**Background**

Packing plants stack strapped cartons on pallets by hand or with machines that serve one line only. They want a palletizing robot arm that stands on its own base beside the conveyor, loads several pallets around it and fetches the empty ones. It comes complete with its gripper. The control cabinet is supplied separately.

**Goals**

- Carry 130 kg at the tool face, gripper included, and keep the load level everywhere.
- Reach 2.6 m from the turning axis, and turn through 280°.
- Cover a 1,200 × 1,000 mm pallet, long side toward the robot, its middle 1.9 m from the axis. Lay cartons lengthwise and crosswise, from 150 mm to 1,600 mm above the floor.
- Make a quarter turn with full load in 2.2 s.
- Return to a place within ±1 mm.
- Handle cartons of about 435 × 330 × 220 mm and 12 kg, with two straps 260 mm apart over the lid, and empty pallets of 30 kg, taken across their 1,000 mm width.

**Constraints**

- 200 a year; works cost of at most €30,000 without the cabinet.
- Two shifts a day, so full load at full reach must be held without a time limit.
- Floor area 1.5 × 1.5 m; mass with base and gripper at most 1,850 kg.
- Indoor hall with carton dust, inside a guarded cell; IP40.
- Supply: 380 V three-phase, air at 6 bar.
- Tool face to ISO 9409-1 with a 125 mm pitch circle.
- If the control fails at full speed and load, every axis must come to rest at the end of its travel without breaking the arm.
- The maker machines, welds and assembles. It buys from iron, steel and light-metal foundries, forges, sheet-metal, extrusion, plastics and gear firms, hardening and coating shops, and dealers in drives, bearings and pneumatics.

The designer's answer:

**The far top carton sets the arm lengths**

The hardest place is the far corner of the top layer. The carton's middle is then 2,267 mm from the axis, and its underside must pass over neighbours at 1,600 mm. Gripper and carton hang 468 mm below the tool face.

I put the shoulder 400 mm in front of the turning axis, and the tool axis 220 mm beyond the wrist pivot with its face 220 mm below. Lower arm and forearm are equal. The forearm may rise 5°, and the arms may open to 155°.

- Arms of 1,000 mm reach 2,571 mm, which is too short.
- Arms of 1,100 mm pass the top layer by 1 mm.
- Arms of 1,200 mm reach 2,961 mm and pass it by 170 mm.

This counts on a shoulder 1,241 mm up. Base and turntable give 621 mm, so a 620 mm riser gives the rest. A cast-iron box with 25 mm walls would weigh about 410 kg between its plates. Four splayed legs and eight rails of 6 mm tube weigh about 170 kg. The box would take the 1,650 kg machine past its limit, so I weld the tube.

**Keeping the load level without a motor**

A carton needs four motions: turn, out, up and tool rotation. A fifth servo could level the wrist, but for the payload alone it must hold 130 × 9.81 × 0.22 = 281 N m, and it costs money and mass at the worst place. Two levelling rods and a plate on the elbow do it passively.

With the rod pins level with their pivots, the rod would lose its lever whenever the forearm is level. I set the upper pins 441 mm forward and 235 mm up, and the lower ones 390 mm back and 205 mm up. The levers then never fall below 196 and 235 mm, and load and wrist, 173 kg at 0.22 m, put at most 1.9 kN into a rod at rest.

**Both arm drives at the shoulder**

A motor and reducer at the elbow weigh 82 kg. At 75° forward each kilogram there costs J2 9.81 × 1.16 = 11.4 N m, so 930 N m in all. J2 has no such margin, as shown below. The forearm's drive therefore sits opposite J2 on the same line. It turns a crank, and a rod carries the motion to the forearm's tail.

The crank runs on behind its pin and carries an iron weight of about 62 kg, some 0.73 m behind the shoulder. That returns about 440 N m of the 2,040 N m that load and wrist ask of J3. The drive would hold without it, but the motor runs cooler.

**What each axis needs and gets**

An ordinary gearhead with 5 arcminutes of play moves 4.3 mm at full reach. Cycloidal reducers have about 1, which is ±0.4 mm. To hold cost, J1, J2 and J3 each have the same type of 28 N m motor (76 peak), and J2 and J3 the same type of reducer. At 80% efficiency:

| Axis | Ratio | Rated / peak, N m | Needed, N m |
|---|---|---|---|
| J1 | 143 | 3,212 / 7,840 | 6,000 to reach 63.8°/s in 0.4 s |
| J2 | 192.75 | 4,318 / 11,719 | 3,850 held, 5,900 to start |
| J3 | 192.75 | 4,318 / 11,719 | about 1,600 held |
| J4 | 81 | 207 / 616 | 384 to reach 200°/s in 0.2 s with 22 kg m² |

J1's figure is 2,150 kg m² × 1.11 rad/s ÷ 0.4 s. That inertia and J2's loads are estimates.

Each shoulder output is joined by twelve M16 on a 190 mm circle. At 103 kN each and a friction of 0.1 they hold 11,740 N m, just the peak. So a diamond-coated friction shim, 0.1 mm thick, lies in each joint: a friction of 0.15 is enough for 17,600 N m.

**Castings for arms, iron where it is slim**

At 200 a year, sand patterns pay and dies do not. Lower arm, forearm and wrist are A356. The forearm, about 41 kg, would gain some 68 kg in iron with the same walls. That is 770 N m at J2, which has 470 left.

Crank, elbow plate and rods are ductile iron. The drive rod's lever is least, 201 mm, with the arms at 155°. Peak torque then gives 58 kN. The rod is bowed by 95 mm, so its 102 × 50 mm section sees about 80 MPa.

The turntable is ductile too. Its forward buffer can push with 79 kN on an anvil that stands out from the cheek, an estimated 255 MPa at the root, where grey iron would crack. GJS-400-15 would yield at 250 MPa, so a stronger grade must be named. The base is grey iron.

**Pivots that stay tight in carton dust**

All nine eyes run on pairs of tapered roller bearings behind lip seals. Each has a grease nipple and a vent plug, so only the plug comes out for greasing.

**When the control fails**

Polyurethane buffers stop J2 both ways, J3 upward, and the linkage as it closes and opens, each 1.5° past the limit. J1 carries ½ × 2,150 × 1.11² = 1.3 kJ. A soft steel pin, 300 mm from the axis, bends at about 40 kN and takes 1.7 kJ over 8°. It is renewed after a crash. But a drive that still pushes with 7,840 N m adds 1.1 kJ over those 8°, and 2.4 kJ is too much for the pin.

**Cartons and pallets with one gripper**

Six 116 mm cups fit on the lid. The outer four cross a strap and may leak. The middle two hold 630 N at 30 kPa, against 118 N of carton. If each ejector fed one middle cup and two outer ones, a leak could drop the carton. So one ejector feeds the middle two alone, and its third port is plugged. The other feeds the outer four from three ports: a forked fitting on one cup leads on to the next.

Hooks on two shafts take the pallets. Folded, they stay 43 mm above the cups' lips. One 50 × 60 mm cylinder swings both shafts through a tie rod, which is cheaper than two cylinders. Open, the hooks clear a 1,000 mm pallet by 15 mm or more a side.

**Cables through a turning base**

Leads outside the base would have to wrap round it. I take J1's reducer with a hollow middle and lead them through an 80 mm sleeve. Clamps in the base and on the deck leave 1 m free in a loop, which twists by 160° at most. A conduit carries the J4 and tool lines through both arms.

**Order of assembly**

1. Weld the riser, then face and drill its top.
2. Fit base, J1 reducer and turntable.
3. Bring lower arm and crank between the cheeks, and push their reducers in from outside, each with its friction shim on the output.
4. Hang forearm, elbow plate, drive rod and lower levelling rod, then the weight.
5. Add the wrist, built on a bench, the upper levelling rod and the gripper.
6. Draw in the harness and close the base from below. The cover comes off through the riser's top.

**Check against the brief**

- Payload and two shifts: holding is met by estimate, with J2 at 89% of its rating under full load at full reach. Bearing life is to be tested.
- Level load: met by the linkage's geometry.
- Reach: met, 2,961 mm. Turn: met, 320°.
- Pallet and layers: met, with 170 mm over the top layer. The nearest carton at 150 mm takes J2 to 48° and the forearm 88° down, of 75° and 110°. J4 turns 360°, so both carton directions are met.
- Quarter turn: 90 ÷ 63.8 + 0.4 = 1.8 s, met by estimate.
- ±1 mm: to be tested.
- Cartons and pallets: to be tested, above all the leak at the straps and the hooks' grip.
- Floor area: met, 1,340 × 1,330 mm. Mass: met, 1,650 kg by estimate.
- IP40: to be tested. Supply: met, 380 V and 6 bar. Tool face: met, with screws, dowel, 80 mm pilot and a rim of 160 mm. A rim of 148 mm would hold the screws but miss the standard by 12 mm.
- Stopping without control: missed. Both arms closing at full speed bring about 580 J to a buffer good for 255 J, J3 has no buffer of its own at its lower limit, and J4 has no hard stop. The closing buffer must give way to a hydraulic shock absorber for more than 580 J, and J3 needs a buffer at that limit, clear of the lower arm's swing, its energy still to be worked out. J4 needs a trailing stop for ½ × 22 × 3.49² = 134 J, as it turns 360°. Weight and drives add to each figure while the stop gives way, and room for all three is still to be found. J1 needs a stronger pin, or a cut-off for its drive that works without the control. J2's buffers and anvil must be worked out again with the drive pushing. The other stops are to be tested.
- Cost: not costed; to be priced against the €30,000 before release. Shared drives, passive levelling, sand castings and the single cylinder serve it.

Other weak spots: at low friction the shoulder screws have no margin but what their shims give, whose grip is to be tested. The lower arm's elbow boss is prone to casting voids, so the first castings are to be sectioned. The conduit's slack is nearly used up at 155°, so its bows must be lengthened to cover the overrun into the buffer. The J1 reducer's bolt circle must be checked against the supplier's drawing before the jig is made.

**What could still break the arm**

The three new stops are not yet in the model that follows, nor is a cure for drives that push on into J1's pin and J2's buffers. They hold up its release.

design.py (build123d, millimetres) builds the pieces and their assembly, and ends with product, the parts list, where each made piece names the folder of its shop programs. Its other words: bodies: what moves as one, the first standing still; joins: how the copies of a body hold; joints: a tree, each at 0 in the pose drawn; stops: copies that meet at the end of a range; loops: pins that close a linkage; couples: gears, screws, belts and cables; cables: drawn only; order: each copy with the way it comes from, and how far; show: about six seconds of the product at work; stands: false if it is held, hung or bolted down; mounted: what a wall, door or bench holds; yearly: how many are made in a year; spec: the ratings, loads, sizes and flows of such a product; drives: what moves each axis; tools: tool points with their payload; unit: two parts of one bought reducer or screw; tolerances: datums, sizes and fits that matter, by piece. Part 1 of 5:

FILE: design.py
"""Four-axis parallel-linkage palletizing robot, 130 kg, on its riser, with a suction gripper and pallet hooks."""
import functools
import math
from collections import namedtuple

from build123d import *


# ---- Axes. In every link X points forward, Y along the pivots and Z up.
RISER_H = 620
J2_X, J2_Z = 400, 621.5
LOWER_ARM, FOREARM = 1200, 1200
J4_X, WRIST_DROP = 220, 220
TAIL = (-530, -25)  # drive rod pin, on crank and forearm alike
LUG = (441, 235)  # upper levelling pin, on wrist and elbow plate alike
REAR_LUG = (-390, 205)  # lower levelling pin, on elbow plate and turntable alike
POST = (J2_X + REAR_LUG[0], J2_Z + REAR_LUG[1])
HEADING, DROOP, TOOL_HEADING = 228.5, 47, -4
HEADING_HOME, DROOP_HOME, TOOL_HOME = 270, 50, -270  # the controller's zero of J1, J3 and J4
J1_SWING, J2_RANGE, DROOP_RANGE, ARMS_APART = 160, (-30, 75), (-5, 110), (35, 155)  # the controller's limits
OVERRUN = 1.5  # every buffer is met so many degrees past those limits
STOP_BUFFER_D, STOP_BUFFER_L, ROD_BUFFER_L, STOP_BUFFER_STUD = 63, 63, 32, (10, 16)  # the crank meets two long buffers, and the drive rod a short one
ZERO_PIN, DOWEL, TOOL_DOWEL = 6, (16, 40), (10, 20)  # each axis is mastered with a gauge pin in a pair of reamed holes

# ---- Foundry and threads
DRAFT, STOCK = 1.5, 4
PITCH = {3: 0.5, 4: 0.7, 5: 0.8, 6: 1, 8: 1.25, 10: 1.5, 12: 1.75, 16: 2, 20: 2.5}
TAP_DRILL = {3: 2.5, 4: 3.3, 5: 4.2, 6: 5, 8: 6.8, 10: 8.5, 12: 10.2, 16: 14, 20: 17.5}
CLEARANCE = {3: 3.4, 4: 4.5, 5: 5.5, 6: 6.6, 8: 9, 10: 11, 12: 13.5, 16: 17.5, 20: 22}
SCREW_HEAD = {3: (5.5, 2.5), 4: (7, 3), 5: (8.5, 4), 6: (10, 5), 8: (13, 6), 10: (16, 8), 12: (18, 10), 16: (24, 14), 20: (30, 17)}  # ISO 4762: head, key
DRILL_POINT, LEAD_IN, SINK = 118, 0.8, 0.5
PLAY, CLOSE_PLAY, PRESS = 0.04, 0.02, 0.04  # play of a spigot, and of one that centres a motor or a bearing; interference of a bearing ring
SEAT_PLUS = 0.04  # over the nominal size of a seat that centres a reducer or motor: the middle of G7
RING_GROOVE, RING_ROOM = 2.4, 3.75  # for a 3 mm cord: squeezed 20%, filled 79%
SEALING_WASHER = {5: (5.7, 10, 1), 8: (8.7, 14, 1)}  # bonded seals, under the screws of the input gears

# ---- Riser
RISER_TOP, RISER_FOOT, RISER_PLATE, FLOOR_PLATE = 930, 1090, 23, 15
RISER_SKIN, RISER_SEAT_W = 2, 220  # the top is 25 mm plate, faced after welding in two strips that carry the base's six feet
RISER_HOLE = 620  # the base's cover comes off through it
LEG, RAIL_W, RAIL_H, TUBE_WALL, LOWER_RAIL_Z, UPPER_RAIL_Z = 140, 120, 90, 6, 70, 545  # an upper rail's outer corner lies against the top
FOOT_X, FOOT_Y, FOOT_ANCHOR = (275, 555), (195, 665), (378, 600)
RISER_LUG, RISER_LUG_EYE = (496, 562), (14, 52)  # where an ear stands; the diameter and height of its eye
RISER_EAR = [(36, 0), (54, 0), (54, 36, 12), (-7, 73, 14), (-21, 46, 14), (36, 20, 6)]
STRIP_W, STRIP_Y, STRIP_ANCHORS = 115, (-655, 440), range(-600, 241, 210)

# ---- Base
BASE_W, BASE_CORNER, BASE_PAD, BASE_CROSS_W, BASE_CROSS_H = 870, 62, 30, 500, 48
BASE_BOLT_EDGE, BASE_BOLT_ALONG, BASE_FOOT, BASE_RELIEF = 398, (280, 342), 185, 7
BASE_TOP, CONE_R0, CONE_R1, BASE_WALL = 172, 292, 228, 18
TUNNEL_W, TUNNEL_H, TUNNEL_FOOT = 284, 126, 124
BASE_DOWELS, BASE_DOWEL_PROUD = [(-320, -320), (320, 320)], 18
PANEL_Z, PANEL, PANEL_WINDOW, PANEL_SCREWS = 66, (276, 108, 4), (236, 92), (256, 70)
SOCKET_X, SOCKET_HOLE, SOCKET_SCREWS, SOCKET_DEPTH, AIR_INLET, EARTH_STUD = (-99, 99), (35, 65), (32, 83), 22, (-52, 18), (-45, -20)  # Han 10B bulkhead housings
UNION_THREAD, UNION_L, TUBE_D, TUBE_GRIP = 16, 22, 8, 17  # bulkhead union M16 x 1 for the air tube
HATCH_X, HATCH, HATCH_HOLE, HATCH_SCREWS = 16, (90, 94, 2), (78, 64), (70, 80)
BOARD, BOARD_SCREWS, STANDOFF = (72, 58, 1.6), (64, 50), 8
BATTERY_OUTPUTS, CELL_PEGS = [(x, -17) for x in (-21, -7, 7, 21)], [(-23.2, 17), (23.2, 5)]
STOP_PIN_D, STOP_PIN_PLAY, STOP_PIN_SUNK, STOP_PIN_NECK, STOP_HEAD, STOP_TYRE_D, SADDLE_W, SADDLE_Z = 40, 0.06, 60, 58, (75, 36), 95, 110, 146
J1_DRAIN_R, J1_DRAIN_ANGLE, J1_ZERO_R = 265, 45, 282
# A bent bracket: width, length, foot, the holes' diameter and their places along it, the screws' pitch and their height on the foot; whether it carries a harness clamp;
# and the angle, length and hole of a tab that rises from its end
Bracket = namedtuple("Bracket", "w length foot hole holes pitch screw_h clamp tab", defaults=(False, None))
HARNESS_BRACKET, HARNESS_BRACKET_Y = Bracket(w=114, length=98, foot=32, hole=70, holes=(53,), pitch=72, screw_h=20, clamp=True), 200
# Two screws draw the halves of a harness clamp shut on a rubber insert 2 mm larger than their bore: it holds about 700 N and 20 N m
CLAMP_W, CLAMP_H, CLAMP_T, CLAMP_BORE, CLAMP_FLARE, CLAMP_PITCH = 114, 42, 20, 60, 20, 76
ENTRY_SQUEEZE, ENTRY_LIP, LOOP_SLEEVE_D = 2, (68, 5), 50
COVER_D, COVER_T, COVER_PCD, COVER_ANGLES = 604, 2, 580, (0, 50, 130, 180, 230, 310)  # smooth floor under the harness's loop
BASE_FLOOR, SLEEVE_SEAL = (110, 128), (90, 110, 12)  # floor of the J1 grease room, and its lip seal on the cable sleeve

# ---- J1: hollow cycloidal reducer of the RV-320C size, behind a spur stage
J1_CASE_D, J1_PILOT_D, J1_CASE_PCD, J1_CASE_SEAT, J1_CASE_TOP = 440, 380, 413, 202, 230
J1_OUT_PCD, J1_OUT_Z, J1_PILOT_H, J1_RATIO, J1_CASE_SCREWS = 345, 238, 4, 35.61, 16
# The output's holes repeat with its three crankshafts, one of which lies under the motor. Their circle and steps are to be checked against the supplier's drawing
CRANK_ANGLES = (0, 120, 240)
J1_OUT_ANGLES, J1_GUIDE_ANGLES = [crank + a for crank in CRANK_ANGLES for a in (30, 50, 70, 90)], [crank + 60 for crank in CRANK_ANGLES]
J1_GUIDE_PROUD, J1_GUIDE_PLAY = 24, 0.6  # the turntable's dowels only guide it down; the pilot centres it
MODULE, PINION_TEETH, WHEEL_TEETH, GEAR_W, GEAR_Z, BACKLASH = 2.5, 28, 116, 24, 269, 0.12
J1_MOTOR_R, J1_MOTOR_ANGLE, J1_MOTOR_Z = MODULE * (PINION_TEETH + WHEEL_TEETH) / 2, 108, 327
WHEEL_PCD, WHEEL_BEARING = 140, (110, 140, 16)  # 61822
GEAR_ROOM_D, GEAR_ROOM_TOP, SLEEVE_D, SLEEVE_BORE, SLEEVE_PCD, SLEEVE_ANGLES = 302, 297, 90, 80, 110, (30, 150, 210, 330)
SLEEVE_END, SLEEVE_NOSE, SLEEVE_NOSE_ANGLE, SLEEVE_TRACK = 106, 9, 15, 32  # lead-in and hardened track for a lip seal to DIN 3760

# ---- Turntable
NECK_R, DECK_R, DECK_X, DECK_Z, DECK_RIM, DECK_PAD = 203, 288, 50, 320, 22, 338
CHEEK_MID, CHEEK_IN, CHEEK_OUT, RING_OUT, RING_R = 25, 160, 243, 255, 181
CHEEK = [(96, 280, 12), (318, 280, 25), (535, 545, 30), (400, 720, 30), (245, 695, 30), (104, 515, 60)]
RIB_POCKETS = [[(122, 322), (178, 322), (178, 560), (126, 500)], [(192, 322), (236, 322), (236, 520), (192, 575)], [(250, 322), (292, 322), (292, 462), (250, 502)],
               [(306, 326), (326, 326), (348, 352), (348, 436), (306, 454)], [(362, 368), (414, 430), (362, 433)]]
RIB_DEPTH, CHEEK_HOLE, CHEEK_HOLE_D = 56, (150, 425), 42
APRON = [(190, 272, 10), (310, 272, 25), (448, 442, 12), (400, 442, 12), (296, 322, 40), (190, 322, 10)]
NOSE = [(372, 348, 10), (500, 394, 10), (432, 436, 10), (385, 395, 10)]
BUFFER_AT, BUFFER_TILT, BUFFER_PITCH, BUFFER_D, BUFFER_L = (470, 410), 32, 70, 34, 40
LIFT_EYE = [(325, 760, 8), (475, 760, 8), (446, 920, 44), (354, 920, 44)]
LIFT_HOLE = [(372, 832, 27), (428, 832, 27), (428, 902, 27), (372, 902, 27)]
LIFT_EYE_IN, LIFT_EYE_OUT = 200, 235
POST_WEB = [(108, 470, 10), (285, 700, 10), (30, 872, 20), (-34, 806, 20)]
STOP_X, STOP_D, STOP_Z = 300, 60, 176
DECK_HOLDER = (112, 20)
# The loaded arm meets the forward buffer of J2 with 280 J at most: it gives 13 to 20 mm of its 80, at 63 to 79 kN
J2_BUFFER_D, J2_BUFFER_STUD = 80, (12, 20)
Stop = namedtuple("Stop", "way limit y length anvil")  # the anvil's outline is measured from the middle of the buffer's seat
J2_STOPS = [Stop(way=-1, limit=J2_RANGE[0], y=124, length=40, anvil=[(-45, 0, 3), (60, 0, 3), (60, -12, 3), (-45, -34, 3)]),
            Stop(way=1, limit=J2_RANGE[1], y=150, length=80, anvil=[(-45, 0, 3), (38, 0, 2), (38, -104, 4), (-20, -104, 4)])]
ANVIL_TIP, ANVIL_TAPER, J2_ZERO_TOP = 26, 33, 252  # the forward anvil thickens toward the cheek

# ---- J2 and J3: cycloidal reducers for 4,900 N m with through-bolted outputs, measured outward from the middle between the cheeks
RV_OUT, RV_BODY, RV_FLANGE, RV_BACK, RV_SPIGOT, RV_MOTOR = 140, 162, 200, 240, 5, 268
RV_OUT_PCD, RV_BODY_D, RV_FLANGE_D, RV_PCD, RV_SCREWS, RV_RATIO = 190, 280, 325, 302, 16, 192.75
# Twelve M16 at 103 kN would hold 11,700 N m at a friction of 0.1, and hold 17,600 N m at the 0.15 that is asked of the friction shims. A pilot centres each output, and one hardened diamond pin sets its angle.
RV_OUT_ANGLES = [crank + 60 + 17 * step for crank in CRANK_ANGLES for step in (-1.5, -0.5, 0.5, 1.5)]
RV_DOWEL, RV_DOWEL_PROUD, RV_DOWEL_LAND, RV_DOWEL_OVER, RV_DOWEL_HOLE = (20, 30), 15, 3, 0.01, 19.98  # an m6 shank in a P7 hole, and a g6 head
SHIM_BORE, SHIM_D, SHIM_T = 160, 220, 0.1  # a friction shim lies in each output's joint, inside the O-ring, which is squeezed 17% there
MOTOR_PLATE_D, GEAR_SEAL, J4_SEAL, SHAFT_SHOULDER = 342, (50, 68, 8), (32, 47, 7), 6
Motor = namedtuple("Motor", "side flange body cap_d cap pilot pcd screw shaft_d shaft key end_screw")
BIG_MOTOR = Motor(side=142, flange=18, body=258, cap_d=116, cap=42, pilot=130, pcd=165, screw=10, shaft_d=32, shaft=58, key=10, end_screw=8)
WRIST_MOTOR = Motor(side=100, flange=12, body=145, cap_d=80, cap=35, pilot=95, pcd=115, screw=8, shaft_d=19, shaft=45, key=6, end_screw=5)
POWER_PLUG, ENCODER_PLUG, PLUG_L = 23, 12, 34  # M23 and M12 round connectors
# A reducer's insides, from its output face back. "cranks" is the crankshafts' radius; "gear" and "planet_z" belong to its spur stage.
Reducer = namedtuple("Reducer", "out_d out_h hub_d race_d race_w disc_w bore cranks crank_d gear planet_z planet_w post_r post_d ring")
ECCENTRIC, CASE_RING, MOTOR_PILOT_H = 1.5, 268, 4
J1_REDUCER = Reducer(out_d=376, out_h=34, hub_d=316, race_d=356, race_w=18, disc_w=14, bore=120, cranks=113, crank_d=30, gear=160, planet_z=6, planet_w=12, post_r=113, post_d=64, ring=312)
ARM_REDUCER = Reducer(out_d=240, out_h=20, hub_d=224, race_d=260, race_w=20, disc_w=16, bore=56, cranks=58, crank_d=28, gear=24, planet_z=24, planet_w=9, post_r=72, post_d=44, ring=222)
J4_REDUCER = Reducer(out_d=104, out_h=18, hub_d=92, race_d=110, race_w=10, disc_w=12, bore=24, cranks=30, crank_d=12, gear=20, planet_z=69, planet_w=7, post_r=30, post_d=18, ring=36)

# ---- Pivots on pairs of tapered roller bearings
Pivot = namedtuple("Pivot", "bore outside width shoulder collar seal_d seal")
MAIN = Pivot(bore=50, outside=80, width=20, shoulder=74, collar=60, seal_d=85, seal=8)  # 32010
ROD = Pivot(bore=35, outside=62, width=18, shoulder=56, collar=45, seal_d=65, seal=7)  # 32007
# Each seal stops on a shoulder of its own, so that its lip runs 2 mm and more inside a hardened and ground track.
SEAL_SUNK, SEAL_GAP, TRACK_NOSE, TRACK_NOSE_ANGLE, TRACK_L = 0.5, 3.5, 1.5, 25, 12
SPACER_D, SPACER_EDGE, SPACER_STOCK = 41, 0.3, 0.8  # between the cones of a rod's eye
NIPPLE_THREAD, NIPPLE_STUD, GREASE_WAY = 6, 5.5, 3  # DIN 71412 A
SHAFT_PCD, PIN_PCD, CAP_PCD, ELBOW_CAP_PCD = 76, 62, 100, 130
SHAFT_HEAD, PIN_HEAD, CAP_T, KEEPER_T, LOCKNUT = (106, 11), 84, 10, 12, (50, 70, 14)
EYE_HALF, FORK_GAP, FORK_HALF = 33, 37, 68
LUG_IN, LUG_OUT, PLATE_HUB_OUT, ROD_GAP = -148, -214, -220, 3

# ---- Lower arm: rows of height, front, rear, half width
ARM_ROWS = [(0, 88, -104, 98), (150, 91, -122, 101), (300, 94, -129, 102), (450, 94, -131, 102), (600, 92, -132, 101), (750, 89, -134, 100),
            (850, 86, -135, 100), (950, 81, -132, 106), (1040, 75, -120, 126), (1100, 71, -104, 135), (1150, 68, -88, 138), (1200, 66, -70, 139)]
ARM_WALL, ARM_CORNER, ARM_HOLE_D, ARM_HOLES, ARM_SIDE_HOLE = 18, 16, 86, (357, 591, 825), (-56, 985)
J2_THREAD = 43  # the output screws engage 39 mm of the aluminium, 2.4 diameters
ARM_HOLDER_X, ARCH_Z, ARCH_R = -100, 395, 50  # the fork ends in an arch in the rear wall, which is in tension
HEEL_X, HEEL_Y, HEEL_Z, HEEL_W, HEEL_END = -212, 124, (-138, -76), 106, -254  # where the heel meets the two buffers of J2
HEEL_KNEE, HEEL_GUSSET = (-156, 22), [(-156, -5, 60), (-74, 84), (0, 87)]  # the x and radius in which its top turns into the gusset
HEEL_POCKET, HEEL_POCKET_DEPTH = [(-148, -114, 14), (-52, -114, 14), (-122, -30, 10)], 76  # cored from the inner side
DISH_X, DISH_Z, DISH_FLOOR, DISH_MOUTH = -107, 704, (146, 80), (156, 270)  # room for the forearm's tail in the rear wall
ARM_LUG_X, ARM_LUG_H, ARM_LUG_W = -112, 62, 66  # the lug that carries the crank's buffer
FOOT_GAP, HUB_R, ELBOW_GAP, ELBOW_R, ELBOW_NEAR, ELBOW_FAR = 63, 168, 73, 77, 215, -143
FOOT_LIP, FOOT_CORNER = (80, 42), 22  # the front wall's lower edge, and the radius in which the legs meet it
FOOT_SLOT = [(-190, -190, 10), (190, -190, 10), (190, FOOT_LIP[1], 5), (40, FOOT_LIP[1], 5), (40, 200, 20), (-190, 300, 10)]
ELBOW_SLOT = [(-190, 930, 10), (-50, 930, 30), (40, 1072, 20), (130, 1072, 10), (130, 1310, 10), (-190, 1310, 10)]
ELBOW_ARCH_Z, ELBOW_ARCH_R = 850, 60  # the elbow's fork too ends in an arch in the rear wall, as J1 twists the arm to and fro
ARM_PAD = [(80, 124, 118, 218), (128, 114, 123, 182)]  # root and face of the pad on the front wall: x, width, bottom, top
ELBOW_BLEND = (128, 178, 18)  # under the near elbow boss: where it begins and ends, and how far its middle drops
CRANK_BEARING, CRANK_HUB_PCD, CRANK_FLANGE, CRANK_PILOT, RETAINER_GAP = (150, 190, 20), 112, 24, 70, 0.12  # 61830
CRANK_DOWEL_ANGLES, CRANK_RING = (0, 90, 180, 270), 134  # the dowels alone pass the peak torque of J3, at 260 MPa of shear

# ---- Crank and counterweight
CRANK_HALF, CRANK_HUB_R, CRANK_END = 57, 82, -620
CRANK_NECK = [(10, -76, 12), (10, 76, 12), (-260, 70, 12), (-260, -82, 12)]
CRANK_BODY = [(-150, -86, 25), (-150, 76, 25), (-420, 66, 200), (-560, 88, 60), (-624, 20, 20), (-624, -150, 16), (-535, -150, 30), (-460, -88, 60)]
CRANK_SLOT = [(-680, -64, 5), (-586, -64, 15), (-556, -84, 25), (-490, -82, 30), (-450, -60, 40), (-178, -60, 20), (-178, 50, 20), (-350, 44, 6), (-280, 130, 5), (-680, 130, 5)]
CRANK_STRIKER, CRANK_SOLE, CRANK_DRAIN, J3_ZERO = (-495, -65, 80), (-550, 0, -150), (24, 0), (-98, 190)
# One body: a trough for the drive rod between two cheeks, whose flanks sweep out into drooping wings. Rows of x; the trough's half width and floor; the cheek's top,
# its outer edge and height; the wing's top at root and tip, its reach, and its underside at tip and root. The first row is the parting.
WEIGHT_FRONT = [(-715, 14, -58, 124, -8, -113, -131, 333, -244, -196), (-685, 19, -59, 117, -16, -121, -142, 332, -242, -193),
                (-650, 27, -61, 112, -24, -134, -165, 330, -239, -188), (-618, 36, -64, 109, -31, -150, -193, 327, -236, -182)]
WEIGHT_REAR = [WEIGHT_FRONT[0], (-870, 16, -62, 120, -12, -126, -208, 320, -232, -192)]
WEIGHT_SIDE = [(-623, 10), (-623, -168, 60), (-672, -260), (-714, -260), (-868, 10)]
WEIGHT_CHEEK_IN, WEIGHT_ROOT, WEIGHT_BELLY, WEIGHT_STEP, WEIGHT_BOW = 62, 192, (152, -156), 176, (0.36, 0.1)
WEIGHT_EDGE, WEIGHT_GRIP, WEIGHT_SINK = 6, 98, 102
WEIGHT_POCKETS = [[(59, -128, 16), (154, -128, 14), (106, -42, 14), (76, -42, 16), (59, -62, 20)], [(194, -168, 12), (298, -192, 12), (298, -160, 12), (194, -136, 12)]]
WEIGHT_SLOT, WEIGHT_POCKET_FLOOR = [(-11, -136, 9), (11, -136, 9), (11, -80, 9), (-11, -80, 9)], -678
WEIGHT_SCREWS = [(y, z) for y in (-30, 30) for z in (-92, -126)]

# ---- Forearm
FOREARM_HALF, FOREARM_WALL, FOREARM_HOLE_D, ELBOW_EYE_R, WRIST_EYE_R = 65, 14, 76, 62, 59
FOREARM_SIDE = [(1215, 22, 16), (1000, 42, 600), (235, 196, 500), (-215, 204, 320), (-575, 20, 20), (-520, -70, 20), (-370, 6, 150), (-170, -12, 150), (-30, -62, 60),
                (45, -34, 60), (170, 58, 190), (690, -24, 900), (1090, -70, 200), (1215, -48, 16)]
FOREARM_ROOM = [(1135, 13, 14), (1000, 26, 600), (235, 181, 500), (-210, 189, 300), (-462, 60, 12), (-376, 24, 20), (-165, 3, 40), (-56, -34, 12), (-60, 30, 30), (-22, 62, 40),
                (60, 62, 40), (170, 76, 190), (690, -9, 900), (1085, -54, 100), (1135, -47, 14)]
FOREARM_HOLES, FOREARM_SLOPE = [(374, 168), (646, 113), (918, 58)], 11.4
FOREARM_INLET = [(72, -60, 14), (255, -60, 14), (255, 110, 14), (72, 110, 14)]
FOREARM_CLAMP_DEPTH = 108  # of the conduit holder under the middle hole
TAIL_SLOT = [(-640, -120, 5), (-340, -120, 5), (-400, 20, 30), (-520, 70, 40), (-640, 70, 5)]

# ---- Rods and elbow plate
DRIVE_ROD = [(36, 10, 14), (-44, 255, 500), (-44, 945, 500), (36, 1190, 14), (-40, 1215, 14), (-146, 960, 500), (-146, 240, 500), (-40, -15, 14)]
DRIVE_ROD_HALF, DRIVE_ROD_PAD, EYE_R = 25, [(-133, 610, 5), (-57, 610, 5), (-57, 648, 5), (-133, 648, 5)], 49
LEVEL_ROD = [(36, 10, 12), (21, 130, 300), (21, 1070, 300), (36, 1190, 12), (-36, 1190, 12), (-21, 1070, 300), (-21, 130, 300), (-36, 10, 12)]
LEVEL_ROD_HALF = 17
ELBOW_PLATE = [(0, -62, 50), (462, 198, 14), (428, 278, 14), (0, 168, 200), (-379, 248, 14), (-412, 168, 14)]
ELBOW_POCKETS = [[(104, 22, 12), (284, 122, 10), (30, 126, 12), (30, 84, 12)], [(-110, 30, 12), (-322, 148, 12), (-304, 208, 12), (-30, 152, 12), (-30, 90, 12)]]
ELBOW_PLATE_HALF, PLATE_HUB_R = 23, 66

# ---- Wrist, with a cycloidal reducer of the RV-42N size
WRIST_TOP, WRIST_UNDER, WRIST_EAR, WRIST_EAR_R, WRIST_CHEEK_T = -66, -126, 135, 58, 30
WRIST_DECK = [(100, -156, 8), (225, -156, 8), (302, -66, 30), (302, 86, 28), (100, 86, 8)]
WRIST_CHEEK = [(-38, -22, 12), (80, -124, 50), (175, -124, 12), (175, -72, 12), (110, -52, 60), (24, 38, 12)]
WRIST_FRAME = [(-30, 30, 14), (-30, -30, 14), (80, -124, 50), (238, -124, 20), (458, 218, 14), (420, 272, 14)]
WRIST_WINDOW = [(72, 22, 16), (120, -62, 20), (216, -62, 20), (382, 192, 16)]
WRIST_FRAME_Y, WRIST_FRAME_HALF = -156, 20
J4_CASE_D, J4_SEAT_D, J4_PILOT_D, J4_PCD, J4_SCREWS, J4_OUT_PCD, J4_OUT_Z, J4_RATIO = 159, 154, 118, 145, 16, 58, -190, 81
J4_ZERO_ANGLE, J4_ZERO_R, J4_ZERO_Z, J4_ZERO_LUG = 225, 97, -198, (24, 30)  # a lug under the deck brings the housing's mastering hole down to the flange's
FLANGE_D, FLANGE_PCD, FLANGE_PILOT = 160, 125, 80  # six M10, one dowel, the pilot and the rim of ISO 9409-1-125-6-M10
FOREARM_HOLDER, WRIST_HOLDER, HOLDER_H, HOLDER_PITCH = (1010, -12), (92, -72), 62, 34
BRACKET_AT, BRACKET_T = (345, 166), 3
CONDUIT_BRACKET = Bracket(w=46, length=94, foot=36, hole=32.5, holes=(62,), pitch=22, screw_h=26, tab=(38, 112, 86))

# ---- Gripper, from the flange's face
ADAPTER_L, ADAPTER_D, ADAPTER_FLANGE, ADAPTER_PCD, ADAPTER_PILOT = 82, 80, 12, 60, 36
ADAPTER_BORE, ADAPTER_FLOOR = 60, -50
TOP_PLATE_X, TOP_PLATE_T, CUP_PLATE_L, CUP_PLATE_T = (-182, 358), 12, 380, 10
TOP_PLATE_WINDOWS, WINDOW_Y = [(-112, 96), (112, 96), (244, 124)], (-50, 166)  # the windows' x and width
CUP_PLATE_WINDOWS = [(0, 330, 122), (-148, 330, 38), (148, 330, 38)]  # y, length and width
PROFILE_W, PROFILE_H, FRAME_L, FRAME_Y, TIE_X = 40, 80, 960, 190, 160
CUP_D, CUP_H, CUP_PITCH, CUP_Y = 116, 22, 128, 95
MOUNT, MOUNT_R = (115, 60, 40), 10  # the block over each cup
MOUNT_POCKET, MOUNT_POCKET_X, MOUNT_SCREWS, CUP_STUD, CUP_FITTING = (42, 33), 33, [(0, -20), (0, 20)], (12, 12), (16, 22)
CARTON, STRAP_X, STRAP_W, STRAP_T = (436, 330, 222), 130, 12, 0.6
HOOK_X, HOOK_Y, HOOK_T, HOOK_SHAFT_D, HOOK_SQUARE = 420, 222, 8, 20, 16
HOOK_LEVER, HOOK_LEAN, HOOK_PLAY = 68, 42, 0.05  # the stroke swings the hooks 95 degrees and more, so that the toes pass a 1,000 mm pallet
HOOK = [(38, 86, 6), (73, 59, 6), (-66, -120, 34), (-259, -139, 26), (-259, -68, 8), (-229, -68, 8), (-229, -93, 6), (-92, -80, 20)]
BLOCK_H, BLOCK_PITCH = 30, 80  # pillow block KP004
BALL_W, ROD_END_L = 36, 36
TIE_ROD_D, TIE_ROD_L, TIE_ROD_THREAD, TIE_NUT_H = 16, 190, 55, 14.8  # the bright rod screws into the body, to set the two pairs of hooks to each other
TIE_BODY_D, TIE_BODY_L, TIE_BODY_END, TIE_BODY_TAPER = 32, 610, 24, 24
CYLINDER_BORE, CYLINDER_W, CYLINDER_CAP, CYLINDER_TAIL, PISTON_W, STROKE, ROD_D, ROD_SHOULDER, ROD_THREAD = 50, 65.5, 14, 27, 17, 60, 16, 8, 22  # compact cylinder ISO 21287
CYLINDER_L = 2 * CYLINDER_CAP + PISTON_W + STROKE
CYLINDER_Y, CLEVIS_H, CLEVIS_REACH, CLEVIS_GAP, CLEVIS_PITCH, CLEVIS_FOOT = -70, 4, 29, 32, 72, 8  # the clevis reaches over the plate's edge
ROD_EYE_L, ROD_EYE_W, ROD_EYE_PIN, ROD_NUT_H = 50, 30, 12, 6  # rod eye ISO 8139 M12 x 1.25, and its lock nut
LEVER_R, LEVER_LEAN, LEVER_T, LEVER_DOWEL = 40.5, 47, 12, (6, 40)  # the cylinder's lever, pinned to the left hook shaft
LEVER = [(-20, -20, 10), (20, -20, 10), (20, 14, 40), (17, 60, 15), (-17, 60, 15), (-20, 14, 40)]
EJECTOR_X, VALVE_X, SWITCH_X, FILTER_X, BOX_X, FITTINGS_Y = 127, -62, 82, 232, 332, -108
FITTING_W, FITTING_PITCH, FITTING_FOOT, PORT_L = 76, 100, 6, 6
DISTRIBUTOR_W, DISTRIBUTOR_H, EJECTOR_H, MODULE_PITCH, CUP_PORT_Z, SENSE_PORT_Z, SUPPLY_PORT_Z = 56, 32, 40, 19, 20, 12, 52
MANIFOLD_W, MANIFOLD_H, VALVE_H, COIL_H, VALVE_PORT_Z, GAUGE_AT, GAUGE_D = 62, 23, 48, 74, (30, 42), (14, 60), 26
SWITCH_W, SWITCH_Z = 28, (34, 72)
FILTER_D, FILTER_L, FILTER_HEAD, FILTER_Z = 42, 140, 26, 46
BOX_W, BOX_H, BOX_LID, BOX_ENTRY_Z, BOX_AIR_Z, BOX_SOCKETS, BOX_SOCKET_H = 44, 58, 6, 34, 34, (-18, 0, 18), 10
TOOL_HOLDER, CONDUIT_D, BUNDLE_D = (BOX_X, 98), 34, 22
GLAND_THREAD, CONDUIT_END_D, CONDUIT_END_L, CONDUIT_GRIP = 32, 42, 36, 22


# ---------------------------------------------------------------- Features

X, Y, Z = Vector(1, 0, 0), Vector(0, 1, 0), Vector(0, 0, 1)
ON_PLANE = (Align.CENTER, Align.CENTER, Align.MIN)


def side(y):
    """The side plane at y: its sketches are in x and z, and its normal points to -Y."""
    return Plane.XZ.offset(-y)


def level(z):
    return Plane.XY.offset(z)


def along(at, way):
    """A plane at a point, whose normal points that way."""
    way = Vector(way)
    return Plane(at, x_dir=Y if abs(way.X) > 1e-6 and abs(way.Y) < 1e-6 else X, z_dir=way)


def circle_of(pcd, angles, start=0):
    """Points on a pitch circle: so many evenly spaced, or at the given angles, from a start."""
    angles = [360 * k / angles for k in range(angles)] if isinstance(angles, int) else angles
    return [(pcd / 2 * math.cos(math.radians(start + a)), pcd / 2 * math.sin(math.radians(start + a))) for a in angles]


def from_below(points):
    """The same places, on a plane that looks down."""
    return [(x, -y) for x, y in points]


def corners_of(w, h, r=None, at=(0, 0)):
    return [(at[0] + i * w / 2, at[1] + j * h / 2, *([] if r is None else [r])) for i, j in ((-1, -1), (1, -1), (1, 1), (-1, 1))]


def outline(corners, plane=Plane.XY):
    """A sketch of straight lines through corners (u, v) or (u, v, radius)."""
    points, runs = [Vector(*c[:2]) for c in corners], []
    for k, corner in enumerate(corners):
        p, radius = points[k], corner[2] if len(corner) > 2 else 0
        back, on = (points[k - 1] - p).normalized(), (points[(k + 1) % len(points)] - p).normalized()
        half = math.radians(back.get_angle(on)) / 2
        runs.append([p + back * radius / math.tan(half), p + (back + on).normalized() * (radius / math.sin(half) - radius), p + on * radius / math.tan(half)] if radius else [p])
    edges = []
    for run, following in zip(runs, runs[1:] + runs[:1]):
        edges += [Edge.make_three_point_arc(*run)] if len(run) == 3 else []
        edges.append(Edge.make_line(run[-1], following[0]))
    face = Face(Wire(edges))
    return plane * (face if face.normal_at().Z > 0 else -face)


def inset(corners, by):
    """The same outline with every side moved inward."""
    points, moved = [Vector(*c[:2]) for c in corners], []
    turn = math.copysign(1, sum(a.cross(b).Z for a, b in zip(points, points[1:] + points[:1])))
    for k, corner in enumerate(corners):
        a, b = (points[k] - points[k - 1]).normalized(), (points[(k + 1) % len(points)] - points[k]).normalized()
        p = points[k] + Z.cross(a + b) * (turn * by / (1 + a.dot(b)))
        moved.append((p.X, p.Y, *([max(corner[2] - by * math.copysign(1, turn * a.cross(b).Z), 1)] if len(corner) > 2 else [])))
    return moved


def pad(corners, plane, height, edge=0, draft=DRAFT):
    """A drafted pad that rises from a plane, with its top edge rounded."""
    with BuildPart() as part:
        loft([outline(corners, plane), outline(inset(corners, abs(height) * math.tan(math.radians(draft))), plane.offset(height))], ruled=True)
        if edge:
            fillet(part.faces().sort_by(Axis(plane.origin, plane.z_dir * height))[-1].edges(), edge)
    return part.part


def web(corners, y, half, edge=0):
    """A side outline, drafted both ways from its parting at y."""
    return [pad(corners, side(y), way * half, edge) for way in (1, -1)]


def turned(profile, plane=Plane.XY):
    """A profile of (radius, height) or (radius, height, fillet), revolved about a plane's normal."""
    with BuildPart() as part:
        revolve(outline(profile, Plane(plane.origin, x_dir=plane.x_dir, z_dir=-plane.y_dir)), Axis(plane.origin, plane.z_dir))
    return part.part


def boss(at, radius, y0, y1, parting, edge=3):
    """A round cast boss along Y, drafted away from the parting."""
    def rim(y):
        return radius - abs(y - parting) * math.tan(math.radians(DRAFT))
    crest = [(radius, parting)] if y0 < parting < y1 else []
    return turned([(0, y0), (rim(y0), y0, edge), *crest, (rim(y1), y1, edge), (0, y1)], along((at[0], 0, at[1]), Y))


def cast_hole(at, d, parting, reach=80):
    """A hole along Y that the pattern forms, with stock left for a bore of d."""
    r, flare = d / 2 - STOCK, reach * math.tan(math.radians(DRAFT))
    return turned([(0, parting - reach), (r + flare, parting - reach), (r, parting), (r + flare, parting + reach), (0, parting + reach)], along((at[0], 0, at[1]), Y))


def blend(part, radius, *near):
    """Fillets the inside corner that runs past each of these points."""
    for point in map(Vector, near):
        fillet(min(part.edges(), key=lambda edge: (edge @ 0.5 - point).length), radius)


def chamfered(profile, size=LEAD_IN):
    """A turned profile with a lead-in on each outside corner."""
    points, broken = [Vector(*p) for p in profile], []
    turn = sum(a.cross(b).Z for a, b in zip(points, points[1:] + points[:1]))
    for k, p in enumerate(points):
        a, b = (p - points[k - 1]).normalized(), (points[(k + 1) % len(points)] - p).normalized()
        broken += [p - a * size, p + b * size] if p.X and a.cross(b).Z * turn > 0 and abs(a.dot(b)) < 0.01 else [p]
    return [(p.X, p.Y) for p in broken]


def lug_core(at, reach=90):
    """The cored hole of a lug, which runs on past both faces."""
    return rod(ROD.bore - 2 * STOCK, -reach, reach, along((at[0], (LUG_IN + LUG_OUT) / 2, at[1]), Y))


def rod(d, z0, z1, plane=Plane.XY, bore=0):
    return turned([(bore / 2, z0), (d / 2, z0), (d / 2, z1), (bore / 2, z1)], plane)


# A machined feature, at points of a plane whose normal leaves the metal. Kinds: face (a round one, or size = (w, h)), bore (a fit, with a lead-in),
# seat (such a fit, too large for the boring head), ear (one that is bored in line with the fork's other ear), datum (a bore by which the far side is set up),
# pocket, sink (a counterbore), groove (for an O-ring of that bore), drill, ream and tap.
# "cored" is the hole that is there before; "above" the metal over the plane; "beside" what stands next to it.
Cut = namedtuple("Cut", "kind plane size depth points cored above beside", defaults=(0, ((0, 0),), 0, 0, 0))
FITS = ("bore", "seat", "ear")


def cutter(cut):
    """The room that one machined feature leaves, about its own origin."""
    if isinstance(cut.size, tuple):
        return Solid.extrude(outline(corners_of(*cut.size)), Z * (STOCK + 1))
    r, slope = cut.size / 2, math.tan(math.radians(90 - DRILL_POINT / 2))
    if cut.kind == "face":
        return rod(cut.size, 0, cut.above or STOCK + 1)
    if cut.kind == "tap":
        core, end = TAP_DRILL[cut.size] / 2, cut.depth + 3 * PITCH[cut.size]
        return turned([(0, 0), (r, 0), (r, -cut.depth), (core, -cut.depth), (core, -end), (0, -end - core * slope)])
    if cut.kind in ("drill", "ream"):
        return turned([(0, cut.above), (r, cut.above), (r, -cut.depth), (0, -cut.depth - r * slope)])
    if cut.kind == "groove":
        return rod(cut.size + 2 * RING_ROOM, -cut.depth, 0, bore=cut.size)
    if cut.kind in FITS:
        return turned([(0, 0), (r + LEAD_IN, 0), (r, -LEAD_IN), (r, -cut.depth), (0, -cut.depth)])
    return rod(cut.size, -cut.depth, cut.above)


def machine(cuts):
    """Cuts the machined features out of the part that is being built."""
    for cut in cuts:
        tool = cutter(cut)
        add([cut.plane.location * Pos(*point) * tool for point in cut.points], mode=Mode.SUBTRACT, clean=False)


def sealed_bore(plane, d, depth, cored=0, kind="bore"):
    """A bore for a spigot, with a step at its mouth in which the spigot's flange squeezes an O-ring."""
    return [Cut("pocket", plane, d + 2 * RING_ROOM, RING_GROOVE, cored=cored), Cut(kind, plane.offset(-RING_GROOVE), d, depth - RING_GROOVE, cored=cored)]


def pivot_face(at, y, way):
    return along((at[0], y, at[1]), Y * way)


def buffer_seat(link, at, way, length=STOP_BUFFER_L):
    """The seat of a buffer whose tip a link meets with a face that looks that way."""
    return Plane(link * along(Vector(at) + way * length, -way).location)


def bracket_screws(bracket):
    return [(-bracket.pitch / 2, 0), (bracket.pitch / 2, 0)]


def fork_bores(at, pivot, y0, y1, gap, boss_d):
    """The outer faces of a fork's ears, and the bore through each."""
    cored = pivot.collar - 2 * STOCK
    return [cut for y, way in ((y1, 1), (y0, -1)) for cut in
            (Cut("face", pivot_face(at, y, way), boss_d + 4, cored=cored), Cut("ear", pivot_face(at, y, way), pivot.collar, abs(y) - gap + 1, cored=cored))]


def lug_bore(at, boss_d, above=0, way=-1):
    """Both faces of a lug, and the bore for its pin, from the face that looks that way."""
    inner, outer = pivot_face(at, LUG_IN, 1), pivot_face(at, LUG_OUT, -1)
    return [Cut("face", inner, boss_d + 4, above=above), Cut("face", outer, boss_d + 4), Cut("bore", inner if way > 0 else outer, ROD.bore, LUG_IN - LUG_OUT + 1, cored=ROD.bore - 2 * STOCK)]


def cone_depth(pivot):
    """How far a cone's outer face lies inside its eye."""
    return SEAL_SUNK + pivot.seal + SEAL_GAP


def bearing_seats(at, pivot, y0, y1, boss_d):
    """Both faces of an eye, with a seat for a seal and one for a cup behind each. The shoulder between the cups is bored with the first, as the datum of the second."""
    cored, seal_depth, cup_depth, cuts = pivot.shoulder - 2 * STOCK, SEAL_SUNK + pivot.seal, cone_depth(pivot) + pivot.width, []
    for plane in (pivot_face(at, y1, 1), pivot_face(at, y0, -1)):
        cuts += [Cut("face", plane, boss_d + 4, cored=cored), Cut("bore", plane, pivot.seal_d, seal_depth, cored=cored),
                 Cut("bore", plane.offset(-seal_depth), pivot.outside - PRESS, cup_depth - seal_depth, cored=cored, beside=seal_depth)]
    return [*cuts, Cut("datum", pivot_face(at, y1 - cup_depth, 1), pivot.shoulder, y1 - y0 - 2 * cup_depth + 1, cored=cored, beside=cup_depth)]


def grease_ports(at, y, radius, *angles):
    """The seats of an eye's grease nipple and of its vent plug, on its rim"""
    return [Plane(Pos(at[0], y, at[1]) * Rot(0, -angle, 0) * along((radius, 0, 0), X).location) for angle in angles]


def grease_ways(ports, pivot, radius):
    """They lead to the room between the two cups."""
    return [cut for port in ports for cut in (Cut("tap", port, NIPPLE_THREAD, 8), Cut("drill", port, GREASE_WAY, radius - pivot.shoulder / 2 + 2))]


# ---------------------------------------------------------------- Castings

BASE_BOLTS = [(i * a, j * b) for i in (-1, 1) for j in (-1, 1) for n in BASE_BOLT_ALONG for a, b in ((n, BASE_BOLT_EDGE), (BASE_BOLT_EDGE, n))]
J1_CASE_BOLTS = circle_of(J1_CASE_PCD, J1_CASE_SCREWS, 180 / J1_CASE_SCREWS)
BASE_BOLT_SEAT, COVER_SEAT, COVER_SCREWS = BASE_PAD - 13, along((0, 0, BASE_RELIEF), -Z), circle_of(COVER_PCD, COVER_ANGLES)
PANEL_FACE = along((0, BASE_W / 2 - 8, PANEL_Z), Y)
STOP_PIN_SEAT, STOP_PIN_SCREW = along((0, STOP_X, SADDLE_Z), Z), along((0, STOP_X + SADDLE_W / 2, SADDLE_Z - 9), Y)
J1_DRAIN = Plane(Rot(0, 0, J1_DRAIN_ANGLE) * along((J1_DRAIN_R, 0, BASE_FLOOR[1] + 3.5), X).location)
HARNESS_SEAT = along((0, HARNESS_BRACKET_Y - HARNESS_BRACKET.screw_h, BASE_FLOOR[0]), -Z)
BASE_CUTS = [
    Cut("face", along((0, 0, 0), -Z), 1.4 * BASE_FOOT, 0, corners_of(BASE_W - BASE_FOOT, BASE_W - BASE_FOOT)),
    Cut("face", along((0, 0, 0), -Z), TUNNEL_FOOT + 16, 0, circle_of(BASE_W - 26, 2, 90)),
    Cut("ream", along((0, 0, 0), -Z), DOWEL[0] + 0.05, BASE_DOWEL_PROUD + 2, from_below(BASE_DOWELS)),
    Cut("face", level(BASE_TOP), 2 * CONE_R1 + 10, cored=J1_PILOT_D - 12),
    *sealed_bore(level(BASE_TOP), J1_PILOT_D + SEAT_PLUS, 41, J1_PILOT_D - 12, "seat"),
    Cut("bore", level(BASE_FLOOR[1]), *SLEEVE_SEAL[1:], cored=SLEEVE_D + 4),
    Cut("tap", level(BASE_TOP), 12, 24, J1_CASE_BOLTS),
    Cut("sink", level(BASE_PAD), 36, BASE_PAD - BASE_BOLT_SEAT, BASE_BOLTS, above=1),
    Cut("drill", level(BASE_BOLT_SEAT), CLEARANCE[20], BASE_BOLT_SEAT + 1, BASE_BOLTS),
    Cut("bore", STOP_PIN_SEAT, STOP_PIN_D, STOP_PIN_SUNK), Cut("tap", STOP_PIN_SCREW, 8, (SADDLE_W - STOP_PIN_D) / 2 + 3),
    Cut("tap", J1_DRAIN, 10, 16), Cut("drill", J1_DRAIN, 8, J1_DRAIN_R - J1_PILOT_D / 2 + 10),  # grease outlet, from under the reducer
    Cut("ream", level(BASE_TOP), ZERO_PIN, 32, [(-J1_ZERO_R, 0)]),
    Cut("tap", HARNESS_SEAT, 6, 12, bracket_screws(HARNESS_BRACKET)), Cut("tap", COVER_SEAT, 6, 13, COVER_SCREWS),
    Cut("tap", PANEL_FACE, 6, 12, corners_of(*PANEL_SCREWS)),
]

@functools.cache
def base_outside():
    half, short, foot = BASE_W / 2, BASE_W / 2 - BASE_CORNER, BASE_W / 2 - BASE_FOOT
    plate = [(u, v, 20) for u, v in ((-short, -half), (short, -half), (half, -short), (half, short), (short, half), (-short, half), (-half, short), (-half, -short))]
    floor, top = level(BASE_RELIEF), BASE_TOP + STOCK
    with BuildPart() as part:
        add(pad(plate, floor, BASE_PAD - BASE_RELIEF, 4))
        for i, j in corners_of(2, 2):
            add(pad([(i * u, j * v, 20) for u, v in ((foot, foot), (half, foot), (half, short), (short, half), (foot, half))], floor, -BASE_RELIEF - STOCK))
        add([pad(corners_of(TUNNEL_FOOT, 60, 6, (0, way * (half - 30))), floor, -BASE_RELIEF - STOCK) for way in (1, -1)])
        for (w0, h0), (w1, h1) in (((BASE_CROSS_W, BASE_W - 12), (BASE_CROSS_W - 50, BASE_W - 20)), ((BASE_W - 12, BASE_CROSS_W), (BASE_W - 20, BASE_CROSS_W - 50))):
            loft([outline(corners_of(w0, h0, 10), level(BASE_PAD - 1)), outline(corners_of(w1, h1, 10), level(BASE_CROSS_H))], ruled=True)
        add(turned([(0, 20), (CONE_R0 + 14, 20), (CONE_R0 + 13, BASE_CROSS_H - 1), (CONE_R0 - 2, BASE_CROSS_H + 1, 14), (CONE_R1, BASE_TOP - 6, 10), (CONE_R1 - 1, top), (0, top)]))
        add(pad(corners_of(TUNNEL_W, BASE_W + 2, 16), floor, TUNNEL_H - BASE_RELIEF, 11))  # cable tunnel
        add(pad(corners_of(80, 44, 10, (-252, 0)), level(144), 22, 4))  # mastering tab: its hole lines up with the stop lug's at J1 = -90
        blend(part, 10, (0, 249, TUNNEL_H), (0, -249, TUNNEL_H))
        blend(part, 8, *((x, y, BASE_PAD) for x, y in corners_of(BASE_CROSS_W, 668)))
        add(pad(corners_of(SADDLE_W, SADDLE_W + 40, 20, (0, STOP_X - 20)), level(TUNNEL_H - 2), SADDLE_Z - TUNNEL_H + 2, 3))
        add(pad(corners_of(60, 40, 8, (J1_DRAIN_R - 30, 0)), Plane(Rot(0, 0, J1_DRAIN_ANGLE) * Pos(0, 0, 90)), 58, 4))
    return part.part


@functools.cache
def base_room():
    """The room under cone and tunnel, the grease room over it, and the connector panel's window and recess; they run on past the walls."""
    with BuildPart() as part:
        add(turned([(0, -40), (CONE_R0 - BASE_WALL, -40), (CONE_R0 - BASE_WALL - 3, BASE_CROSS_H, 20), (CONE_R1 + 8, BASE_FLOOR[0], 10), (SLEEVE_D / 2 + 4, BASE_FLOOR[0]),
                    (SLEEVE_D / 2 + 4, BASE_FLOOR[1]), (J1_PILOT_D / 2 - STOCK, BASE_FLOOR[1], 2.5), (J1_PILOT_D / 2 - STOCK - 2, BASE_TOP + 30), (0, BASE_TOP + 30)]))
        add(pad(corners_of(TUNNEL_W - 2 * BASE_WALL + 2, BASE_W - 50, 16), level(-40), TUNNEL_H - BASE_WALL + 40, 8))
        add(turned([(0, 0), (SADDLE_W / 2, 0), (SADDLE_W / 2 - 12, -STOP_PIN_SUNK - 10, 12), (0, -STOP_PIN_SUNK - 10)], STOP_PIN_SEAT), mode=Mode.SUBTRACT)
        add(pad(corners_of(TUNNEL_W + 20, 2 * PANEL_Z + 10, 12), PANEL_FACE, 50))
        extrude(outline(corners_of(*PANEL_WINDOW, 5), PANEL_FACE), -26)
    return part.part


@functools.cache
def base_casting():
    with BuildPart() as part:
        add(base_outside())
        add(base_room(), mode=Mode.SUBTRACT)
    return part.part


def make_base():
    with BuildPart() as part:
        add(base_casting())
        machine(BASE_CUTS)
    return part.part


def shoulder(w, way):
    """The plane on the shoulder line, w outward of the middle between the cheeks: way is 1 for J2 and -1 for J3."""
    return along((J2_X, CHEEK_MID + way * w, J2_Z), Y * way)


J1_MOTOR_SEAT = Plane(Rot(0, 0, J1_MOTOR_ANGLE) * Pos(J1_MOTOR_R, 0, J1_MOTOR_Z))
J1_OUTPUT, TURNTABLE_UNDER = along((0, 0, J1_OUT_Z), -Z), along((0, 0, J1_OUT_Z - J1_PILOT_H), -Z)
J1_OUT_BOLTS, J1_GUIDES = circle_of(J1_OUT_PCD, J1_OUT_ANGLES, J1_MOTOR_ANGLE), circle_of(J1_OUT_PCD, J1_GUIDE_ANGLES, J1_MOTOR_ANGLE)
J1_HIDDEN_SEATS = Cut("pocket", level(DECK_Z), 25, 2, J1_OUT_BOLTS[4:8], above=2)  # under the levelling post; a socket reaches them from behind
J1_OPEN_BOLTS = [bolt for bolt in J1_OUT_BOLTS if bolt not in J1_HIDDEN_SEATS.points]
SLEEVE_BOLTS = circle_of(SLEEVE_PCD, SLEEVE_ANGLES)
BUFFER_SEAT = along((BUFFER_AT[0], CHEEK_MID, BUFFER_AT[1]), Z.rotate(Axis.Y, BUFFER_TILT))
BUFFERS = [(-BUFFER_PITCH / 2, 0), (BUFFER_PITCH / 2, 0)]
RV_BOLTS, RV_JACKS = circle_of(RV_PCD, RV_SCREWS), circle_of(RV_PCD, 2, 180 / RV_SCREWS)
RV_OUT_BOLTS, RV_DOWELS, RV_DOWEL_DEPTH = circle_of(RV_OUT_PCD, RV_OUT_ANGLES), [(RV_OUT_PCD / 2, 0)], RV_DOWEL[1] - RV_DOWEL_PROUD + 0.5
J1_GREASE = circle_of(240, (224,))
ARM_AT_STOPS = [Pos(J2_X, 0, J2_Z) * Rot(0, stop.limit + stop.way * OVERRUN, 0) for stop in J2_STOPS]
J2_STOP_SEATS = [Plane(buffer_seat(arm, (HEEL_X, stop.y, z), Z * stop.way, stop.length).location * Rot(-stop.way * DRAFT, 0, 0)) for arm, z, stop in zip(ARM_AT_STOPS, HEEL_Z, J2_STOPS)]
J3_STOP_SEAT = buffer_seat(Pos(J2_X, 0, J2_Z) * Rot(0, DROOP_RANGE[0] - OVERRUN, 0), CRANK_SOLE, -Z)
J2_ZERO = along((J2_X, CHEEK_MID + CHEEK_IN - 10, J2_Z + J2_ZERO_TOP), Z)
HOLDER_SCREWS = [(-HOLDER_PITCH / 2, 0), (HOLDER_PITCH / 2, 0)]
DECK_HOLDER_SEAT = along((*DECK_HOLDER, DECK_Z - 2), Z)
TURNTABLE_CUTS = [
    Cut("face", TURNTABLE_UNDER, 2 * NECK_R + 4, cored=GEAR_ROOM_D - 12),
    Cut("seat", TURNTABLE_UNDER, J1_REDUCER.out_d + SEAT_PLUS, J1_PILOT_H, cored=GEAR_ROOM_D - 12),
    Cut("seat", along((0, 0, GEAR_ROOM_TOP), -Z), WHEEL_BEARING[1] + SEAT_PLUS, WHEEL_BEARING[2] + 0.5, cored=SLEEVE_D - 12),
    Cut("pocket", along((0, 0, GEAR_ROOM_TOP + WHEEL_BEARING[2]), -Z), WHEEL_BEARING[1] - 10, 2, cored=SLEEVE_D - 12),
    Cut("face", level(DECK_PAD), 160, cored=SLEEVE_D - 12),
    *sealed_bore(level(DECK_PAD), SLEEVE_D, 25, SLEEVE_D - 12),
    Cut("tap", level(DECK_PAD), 6, 14, SLEEVE_BOLTS),
    Cut("face", J1_MOTOR_SEAT, 200, cored=74),
    Cut("seat", J1_MOTOR_SEAT, BIG_MOTOR.pilot + SEAT_PLUS, MOTOR_PILOT_H + RING_GROOVE, cored=74),
    Cut("pocket", J1_MOTOR_SEAT.offset(-6), 84, J1_MOTOR_Z - GEAR_Z - 3),
    Cut("pocket", J1_MOTOR_SEAT, 46, J1_MOTOR_Z - GEAR_Z + 15),
    Cut("tap", J1_MOTOR_SEAT, BIG_MOTOR.screw, 19, circle_of(BIG_MOTOR.pcd, 4, 45)),
    Cut("pocket", level(DECK_Z), 28, 2, J1_OPEN_BOLTS + J1_GREASE, above=J1_MOTOR_Z - DECK_Z + 1),
    Cut("drill", J1_OUTPUT, CLEARANCE[16], DECK_Z - J1_OUT_Z + 1, from_below(J1_OUT_BOLTS)),
    Cut("tap", level(DECK_Z - 2), 10, 17, J1_GREASE),
    Cut("pocket", level(DECK_Z), 56, 2, [DECK_HOLDER], above=1), Cut("tap", DECK_HOLDER_SEAT, 6, 12, HOLDER_SCREWS),
    *[cut for way in (1, -1) for cut in (
        Cut("face", shoulder(RING_OUT, way), 2 * RING_R + 4, cored=RV_FLANGE_D - 12),
        Cut("bore", shoulder(RING_OUT, way), RV_FLANGE_D + 1, RING_OUT - RV_FLANGE, cored=RV_BODY_D - 12),
        Cut("seat", shoulder(RV_FLANGE, way), RV_BODY_D + SEAT_PLUS, RV_FLANGE - CHEEK_IN + 1, cored=RV_BODY_D - 12),
        Cut("tap", shoulder(RV_FLANGE, way), 12, 26, RV_BOLTS))],
    *lug_bore(POST, 112),
    Cut("face", BUFFER_SEAT, BUFFER_D + 6, 0, BUFFERS),
    Cut("tap", BUFFER_SEAT, 8, 18, BUFFERS),
    *(Cut("tap", seat, J2_BUFFER_STUD[0], J2_BUFFER_STUD[1] + 4) for seat in J2_STOP_SEATS), Cut("tap", J3_STOP_SEAT, 10, 20),
    Cut("ream", J1_OUTPUT, DOWEL[0], DOWEL[1] - J1_GUIDE_PROUD + 2, from_below(J1_GUIDES)),  # the dowels enter before the centre gear's bearing does
    Cut("ream", along((J1_ZERO_R, 0, STOP_Z), -Z), ZERO_PIN, 14),
    Cut("drill", J2_ZERO, ZERO_PIN + 4, 46, above=2), Cut("ream", J2_ZERO.offset(-46), ZERO_PIN, 32),
]


def pinion_room():
    return turned([(0, -57), (35, -57, 4), (42 - STOCK, 23), (0, 23)], J1_MOTOR_SEAT)


def j2_anvil(arm, z, stop):
    """It grows from the near cheek: the back one along the apron, the forward one from ring and lifting eye."""
    root, tip, seat = CHEEK_MID + 2 + (LIFT_EYE_IN if stop.way > 0 else CHEEK_IN), stop.y - J2_BUFFER_D / 2 - 1, z + stop.way * stop.length
    corners = inset([(HEEL_X + u, seat - stop.way * v, r) for u, v, r in stop.anvil], (stop.y - root) * math.tan(math.radians(DRAFT)))
    with BuildPart() as part:
        add(arm * pad(corners, side(root), root - tip, 0.8))
        if stop.way > 0:
            split(bisect_by=Plane(arm * along((0, tip, seat + ANVIL_TIP), Z.rotate(Axis.X, ANVIL_TAPER)).location), keep=Keep.BOTTOM)
            split(bisect_by=along((0, root, LIFT_HOLE[0][1] - 3), Z.rotate(Axis.X, -52)), keep=Keep.BOTTOM)  # room for a shackle
            extrude(outline(corners_of(2 * J2_BUFFER_D, 2 * J2_BUFFER_D, J2_BUFFER_D / 2 + 6, (HEEL_X + J2_BUFFER_D / 2 - 7, tip + J2_BUFFER_D - 1)), Plane(arm * Pos(0, 0, seat))),
                    2 * J2_BUFFER_D, both=True, mode=Mode.INTERSECT)  # its outer corner follows the buffer
    return part.part


@functools.cache
def turntable_casting():
    with BuildPart() as part:
        with BuildSketch(level(J1_OUT_Z + 4)):
            Circle(NECK_R)
        with BuildSketch(level(DECK_Z - DECK_RIM)), Locations((DECK_X, 0)):
            Circle(DECK_R)
        loft()
        add(rod(2 * NECK_R, J1_OUT_Z - J1_PILOT_H - STOCK, J1_OUT_Z + 4))
        add(turned([(0, DECK_Z - DECK_RIM), (DECK_R, DECK_Z - DECK_RIM), (DECK_R, DECK_Z, 8), (0, DECK_Z)], along((DECK_X, 0, 0), Z)))
        add([pad(APRON, side(0), way * (CHEEK_IN + 20) - CHEEK_MID) for way in (1, -1)])
        add([pad(NOSE, side(0), way * 72 - CHEEK_MID, 6) for way in (1, -1)])
        for way in (1, -1):
            def cheek(w):
                return side(CHEEK_MID + way * w)
            add(pad(CHEEK, cheek(CHEEK_IN), -way * (CHEEK_OUT - CHEEK_IN), 6))
            add([pad([(u, v, 7) for u, v in pocket], cheek(CHEEK_OUT + 1), way * RIB_DEPTH, 4, 2) for pocket in RIB_POCKETS], mode=Mode.SUBTRACT)
            add(rod(CHEEK_HOLE_D, CHEEK_IN - 1, CHEEK_OUT, pivot_face(CHEEK_HOLE, CHEEK_MID, way)), mode=Mode.SUBTRACT)
            add(turned([(0, CHEEK_IN), (RING_R + 3, CHEEK_IN), (RING_R, RING_OUT + STOCK, 10), (0, RING_OUT + STOCK)], shoulder(0, way)))
            add(pad(LIFT_EYE, cheek(LIFT_EYE_IN), -way * (LIFT_EYE_OUT - LIFT_EYE_IN), 5))
            add(pad(LIFT_HOLE, cheek(LIFT_EYE_OUT + 1), way * 40, draft=2), mode=Mode.SUBTRACT)
            add(turned([(0, CHEEK_IN - 1), (RV_BODY_D / 2 - STOCK - 2, CHEEK_IN - 1), (RV_BODY_D / 2 - STOCK, RV_FLANGE + STOCK), (RV_FLANGE_D / 2 - STOCK - 1, RV_FLANGE + STOCK, 3),
                        (RV_FLANGE_D / 2 - STOCK + 1, RING_OUT + 10), (0, RING_OUT + 10)], shoulder(0, way)), mode=Mode.SUBTRACT)
        add(pad(POST_WEB, side(LUG_IN - 8), 46, 6))
        add(boss(POST, 56, LUG_OUT - STOCK, LUG_IN + STOCK, LUG_IN + STOCK))
        add(turned([(0, -86), (32, -86, 8), (96, -22, 10), (96, STOCK), (0, STOCK)], J1_MOTOR_SEAT))  # motor pad and pinion housing
        blend(part, 10, (276, CHEEK_MID + CHEEK_OUT, 489), (276, CHEEK_MID - CHEEK_OUT, 489), (170, -202, 597), (193, CHEEK_MID - CHEEK_IN, DECK_Z), (179, CHEEK_MID + CHEEK_IN, DECK_Z))
        add([lug_core(POST), pinion_room()], mode=Mode.SUBTRACT)
        add(turned([(0, DECK_Z - 1), (78, DECK_Z - 1), (72, DECK_PAD + STOCK), (0, DECK_PAD + STOCK)]))
        blend(part, 8, (-78, 0, DECK_Z))
        add(turned([(0, STOP_Z), (STOP_D / 2, STOP_Z, 8), (STOP_D / 2 + 3, DECK_Z - 16), (0, DECK_Z - 16)], along((STOP_X, 0, 0), Z)))  # J1 stop lug
        add(turned([(0, 0), (STOP_BUFFER_D / 2 + 2, 0, 2), (STOP_BUFFER_D / 2 + 8, -70), (0, -70)], J3_STOP_SEAT))
        blend(part, 3, (J3_STOP_SEAT.origin.X + 6, -32, DECK_Z))
        add([j2_anvil(*stop) for stop in zip(ARM_AT_STOPS, HEEL_Z, J2_STOPS)])
        add(turned([(0, J1_OUT_Z - 10), (GEAR_ROOM_D / 2 + 2, J1_OUT_Z - 10), (GEAR_ROOM_D / 2, GEAR_ROOM_TOP, 4), (SLEEVE_D / 2 - STOCK, GEAR_ROOM_TOP),
                    (SLEEVE_D / 2 - STOCK - 2, DECK_PAD + 10), (0, DECK_PAD + 10)]), mode=Mode.SUBTRACT)  # gear room
    return part.part


def make_turntable():
    with BuildPart() as part:
        add(turntable_casting())
        machine([*TURNTABLE_CUTS, J1_HIDDEN_SEATS])
    return part.part
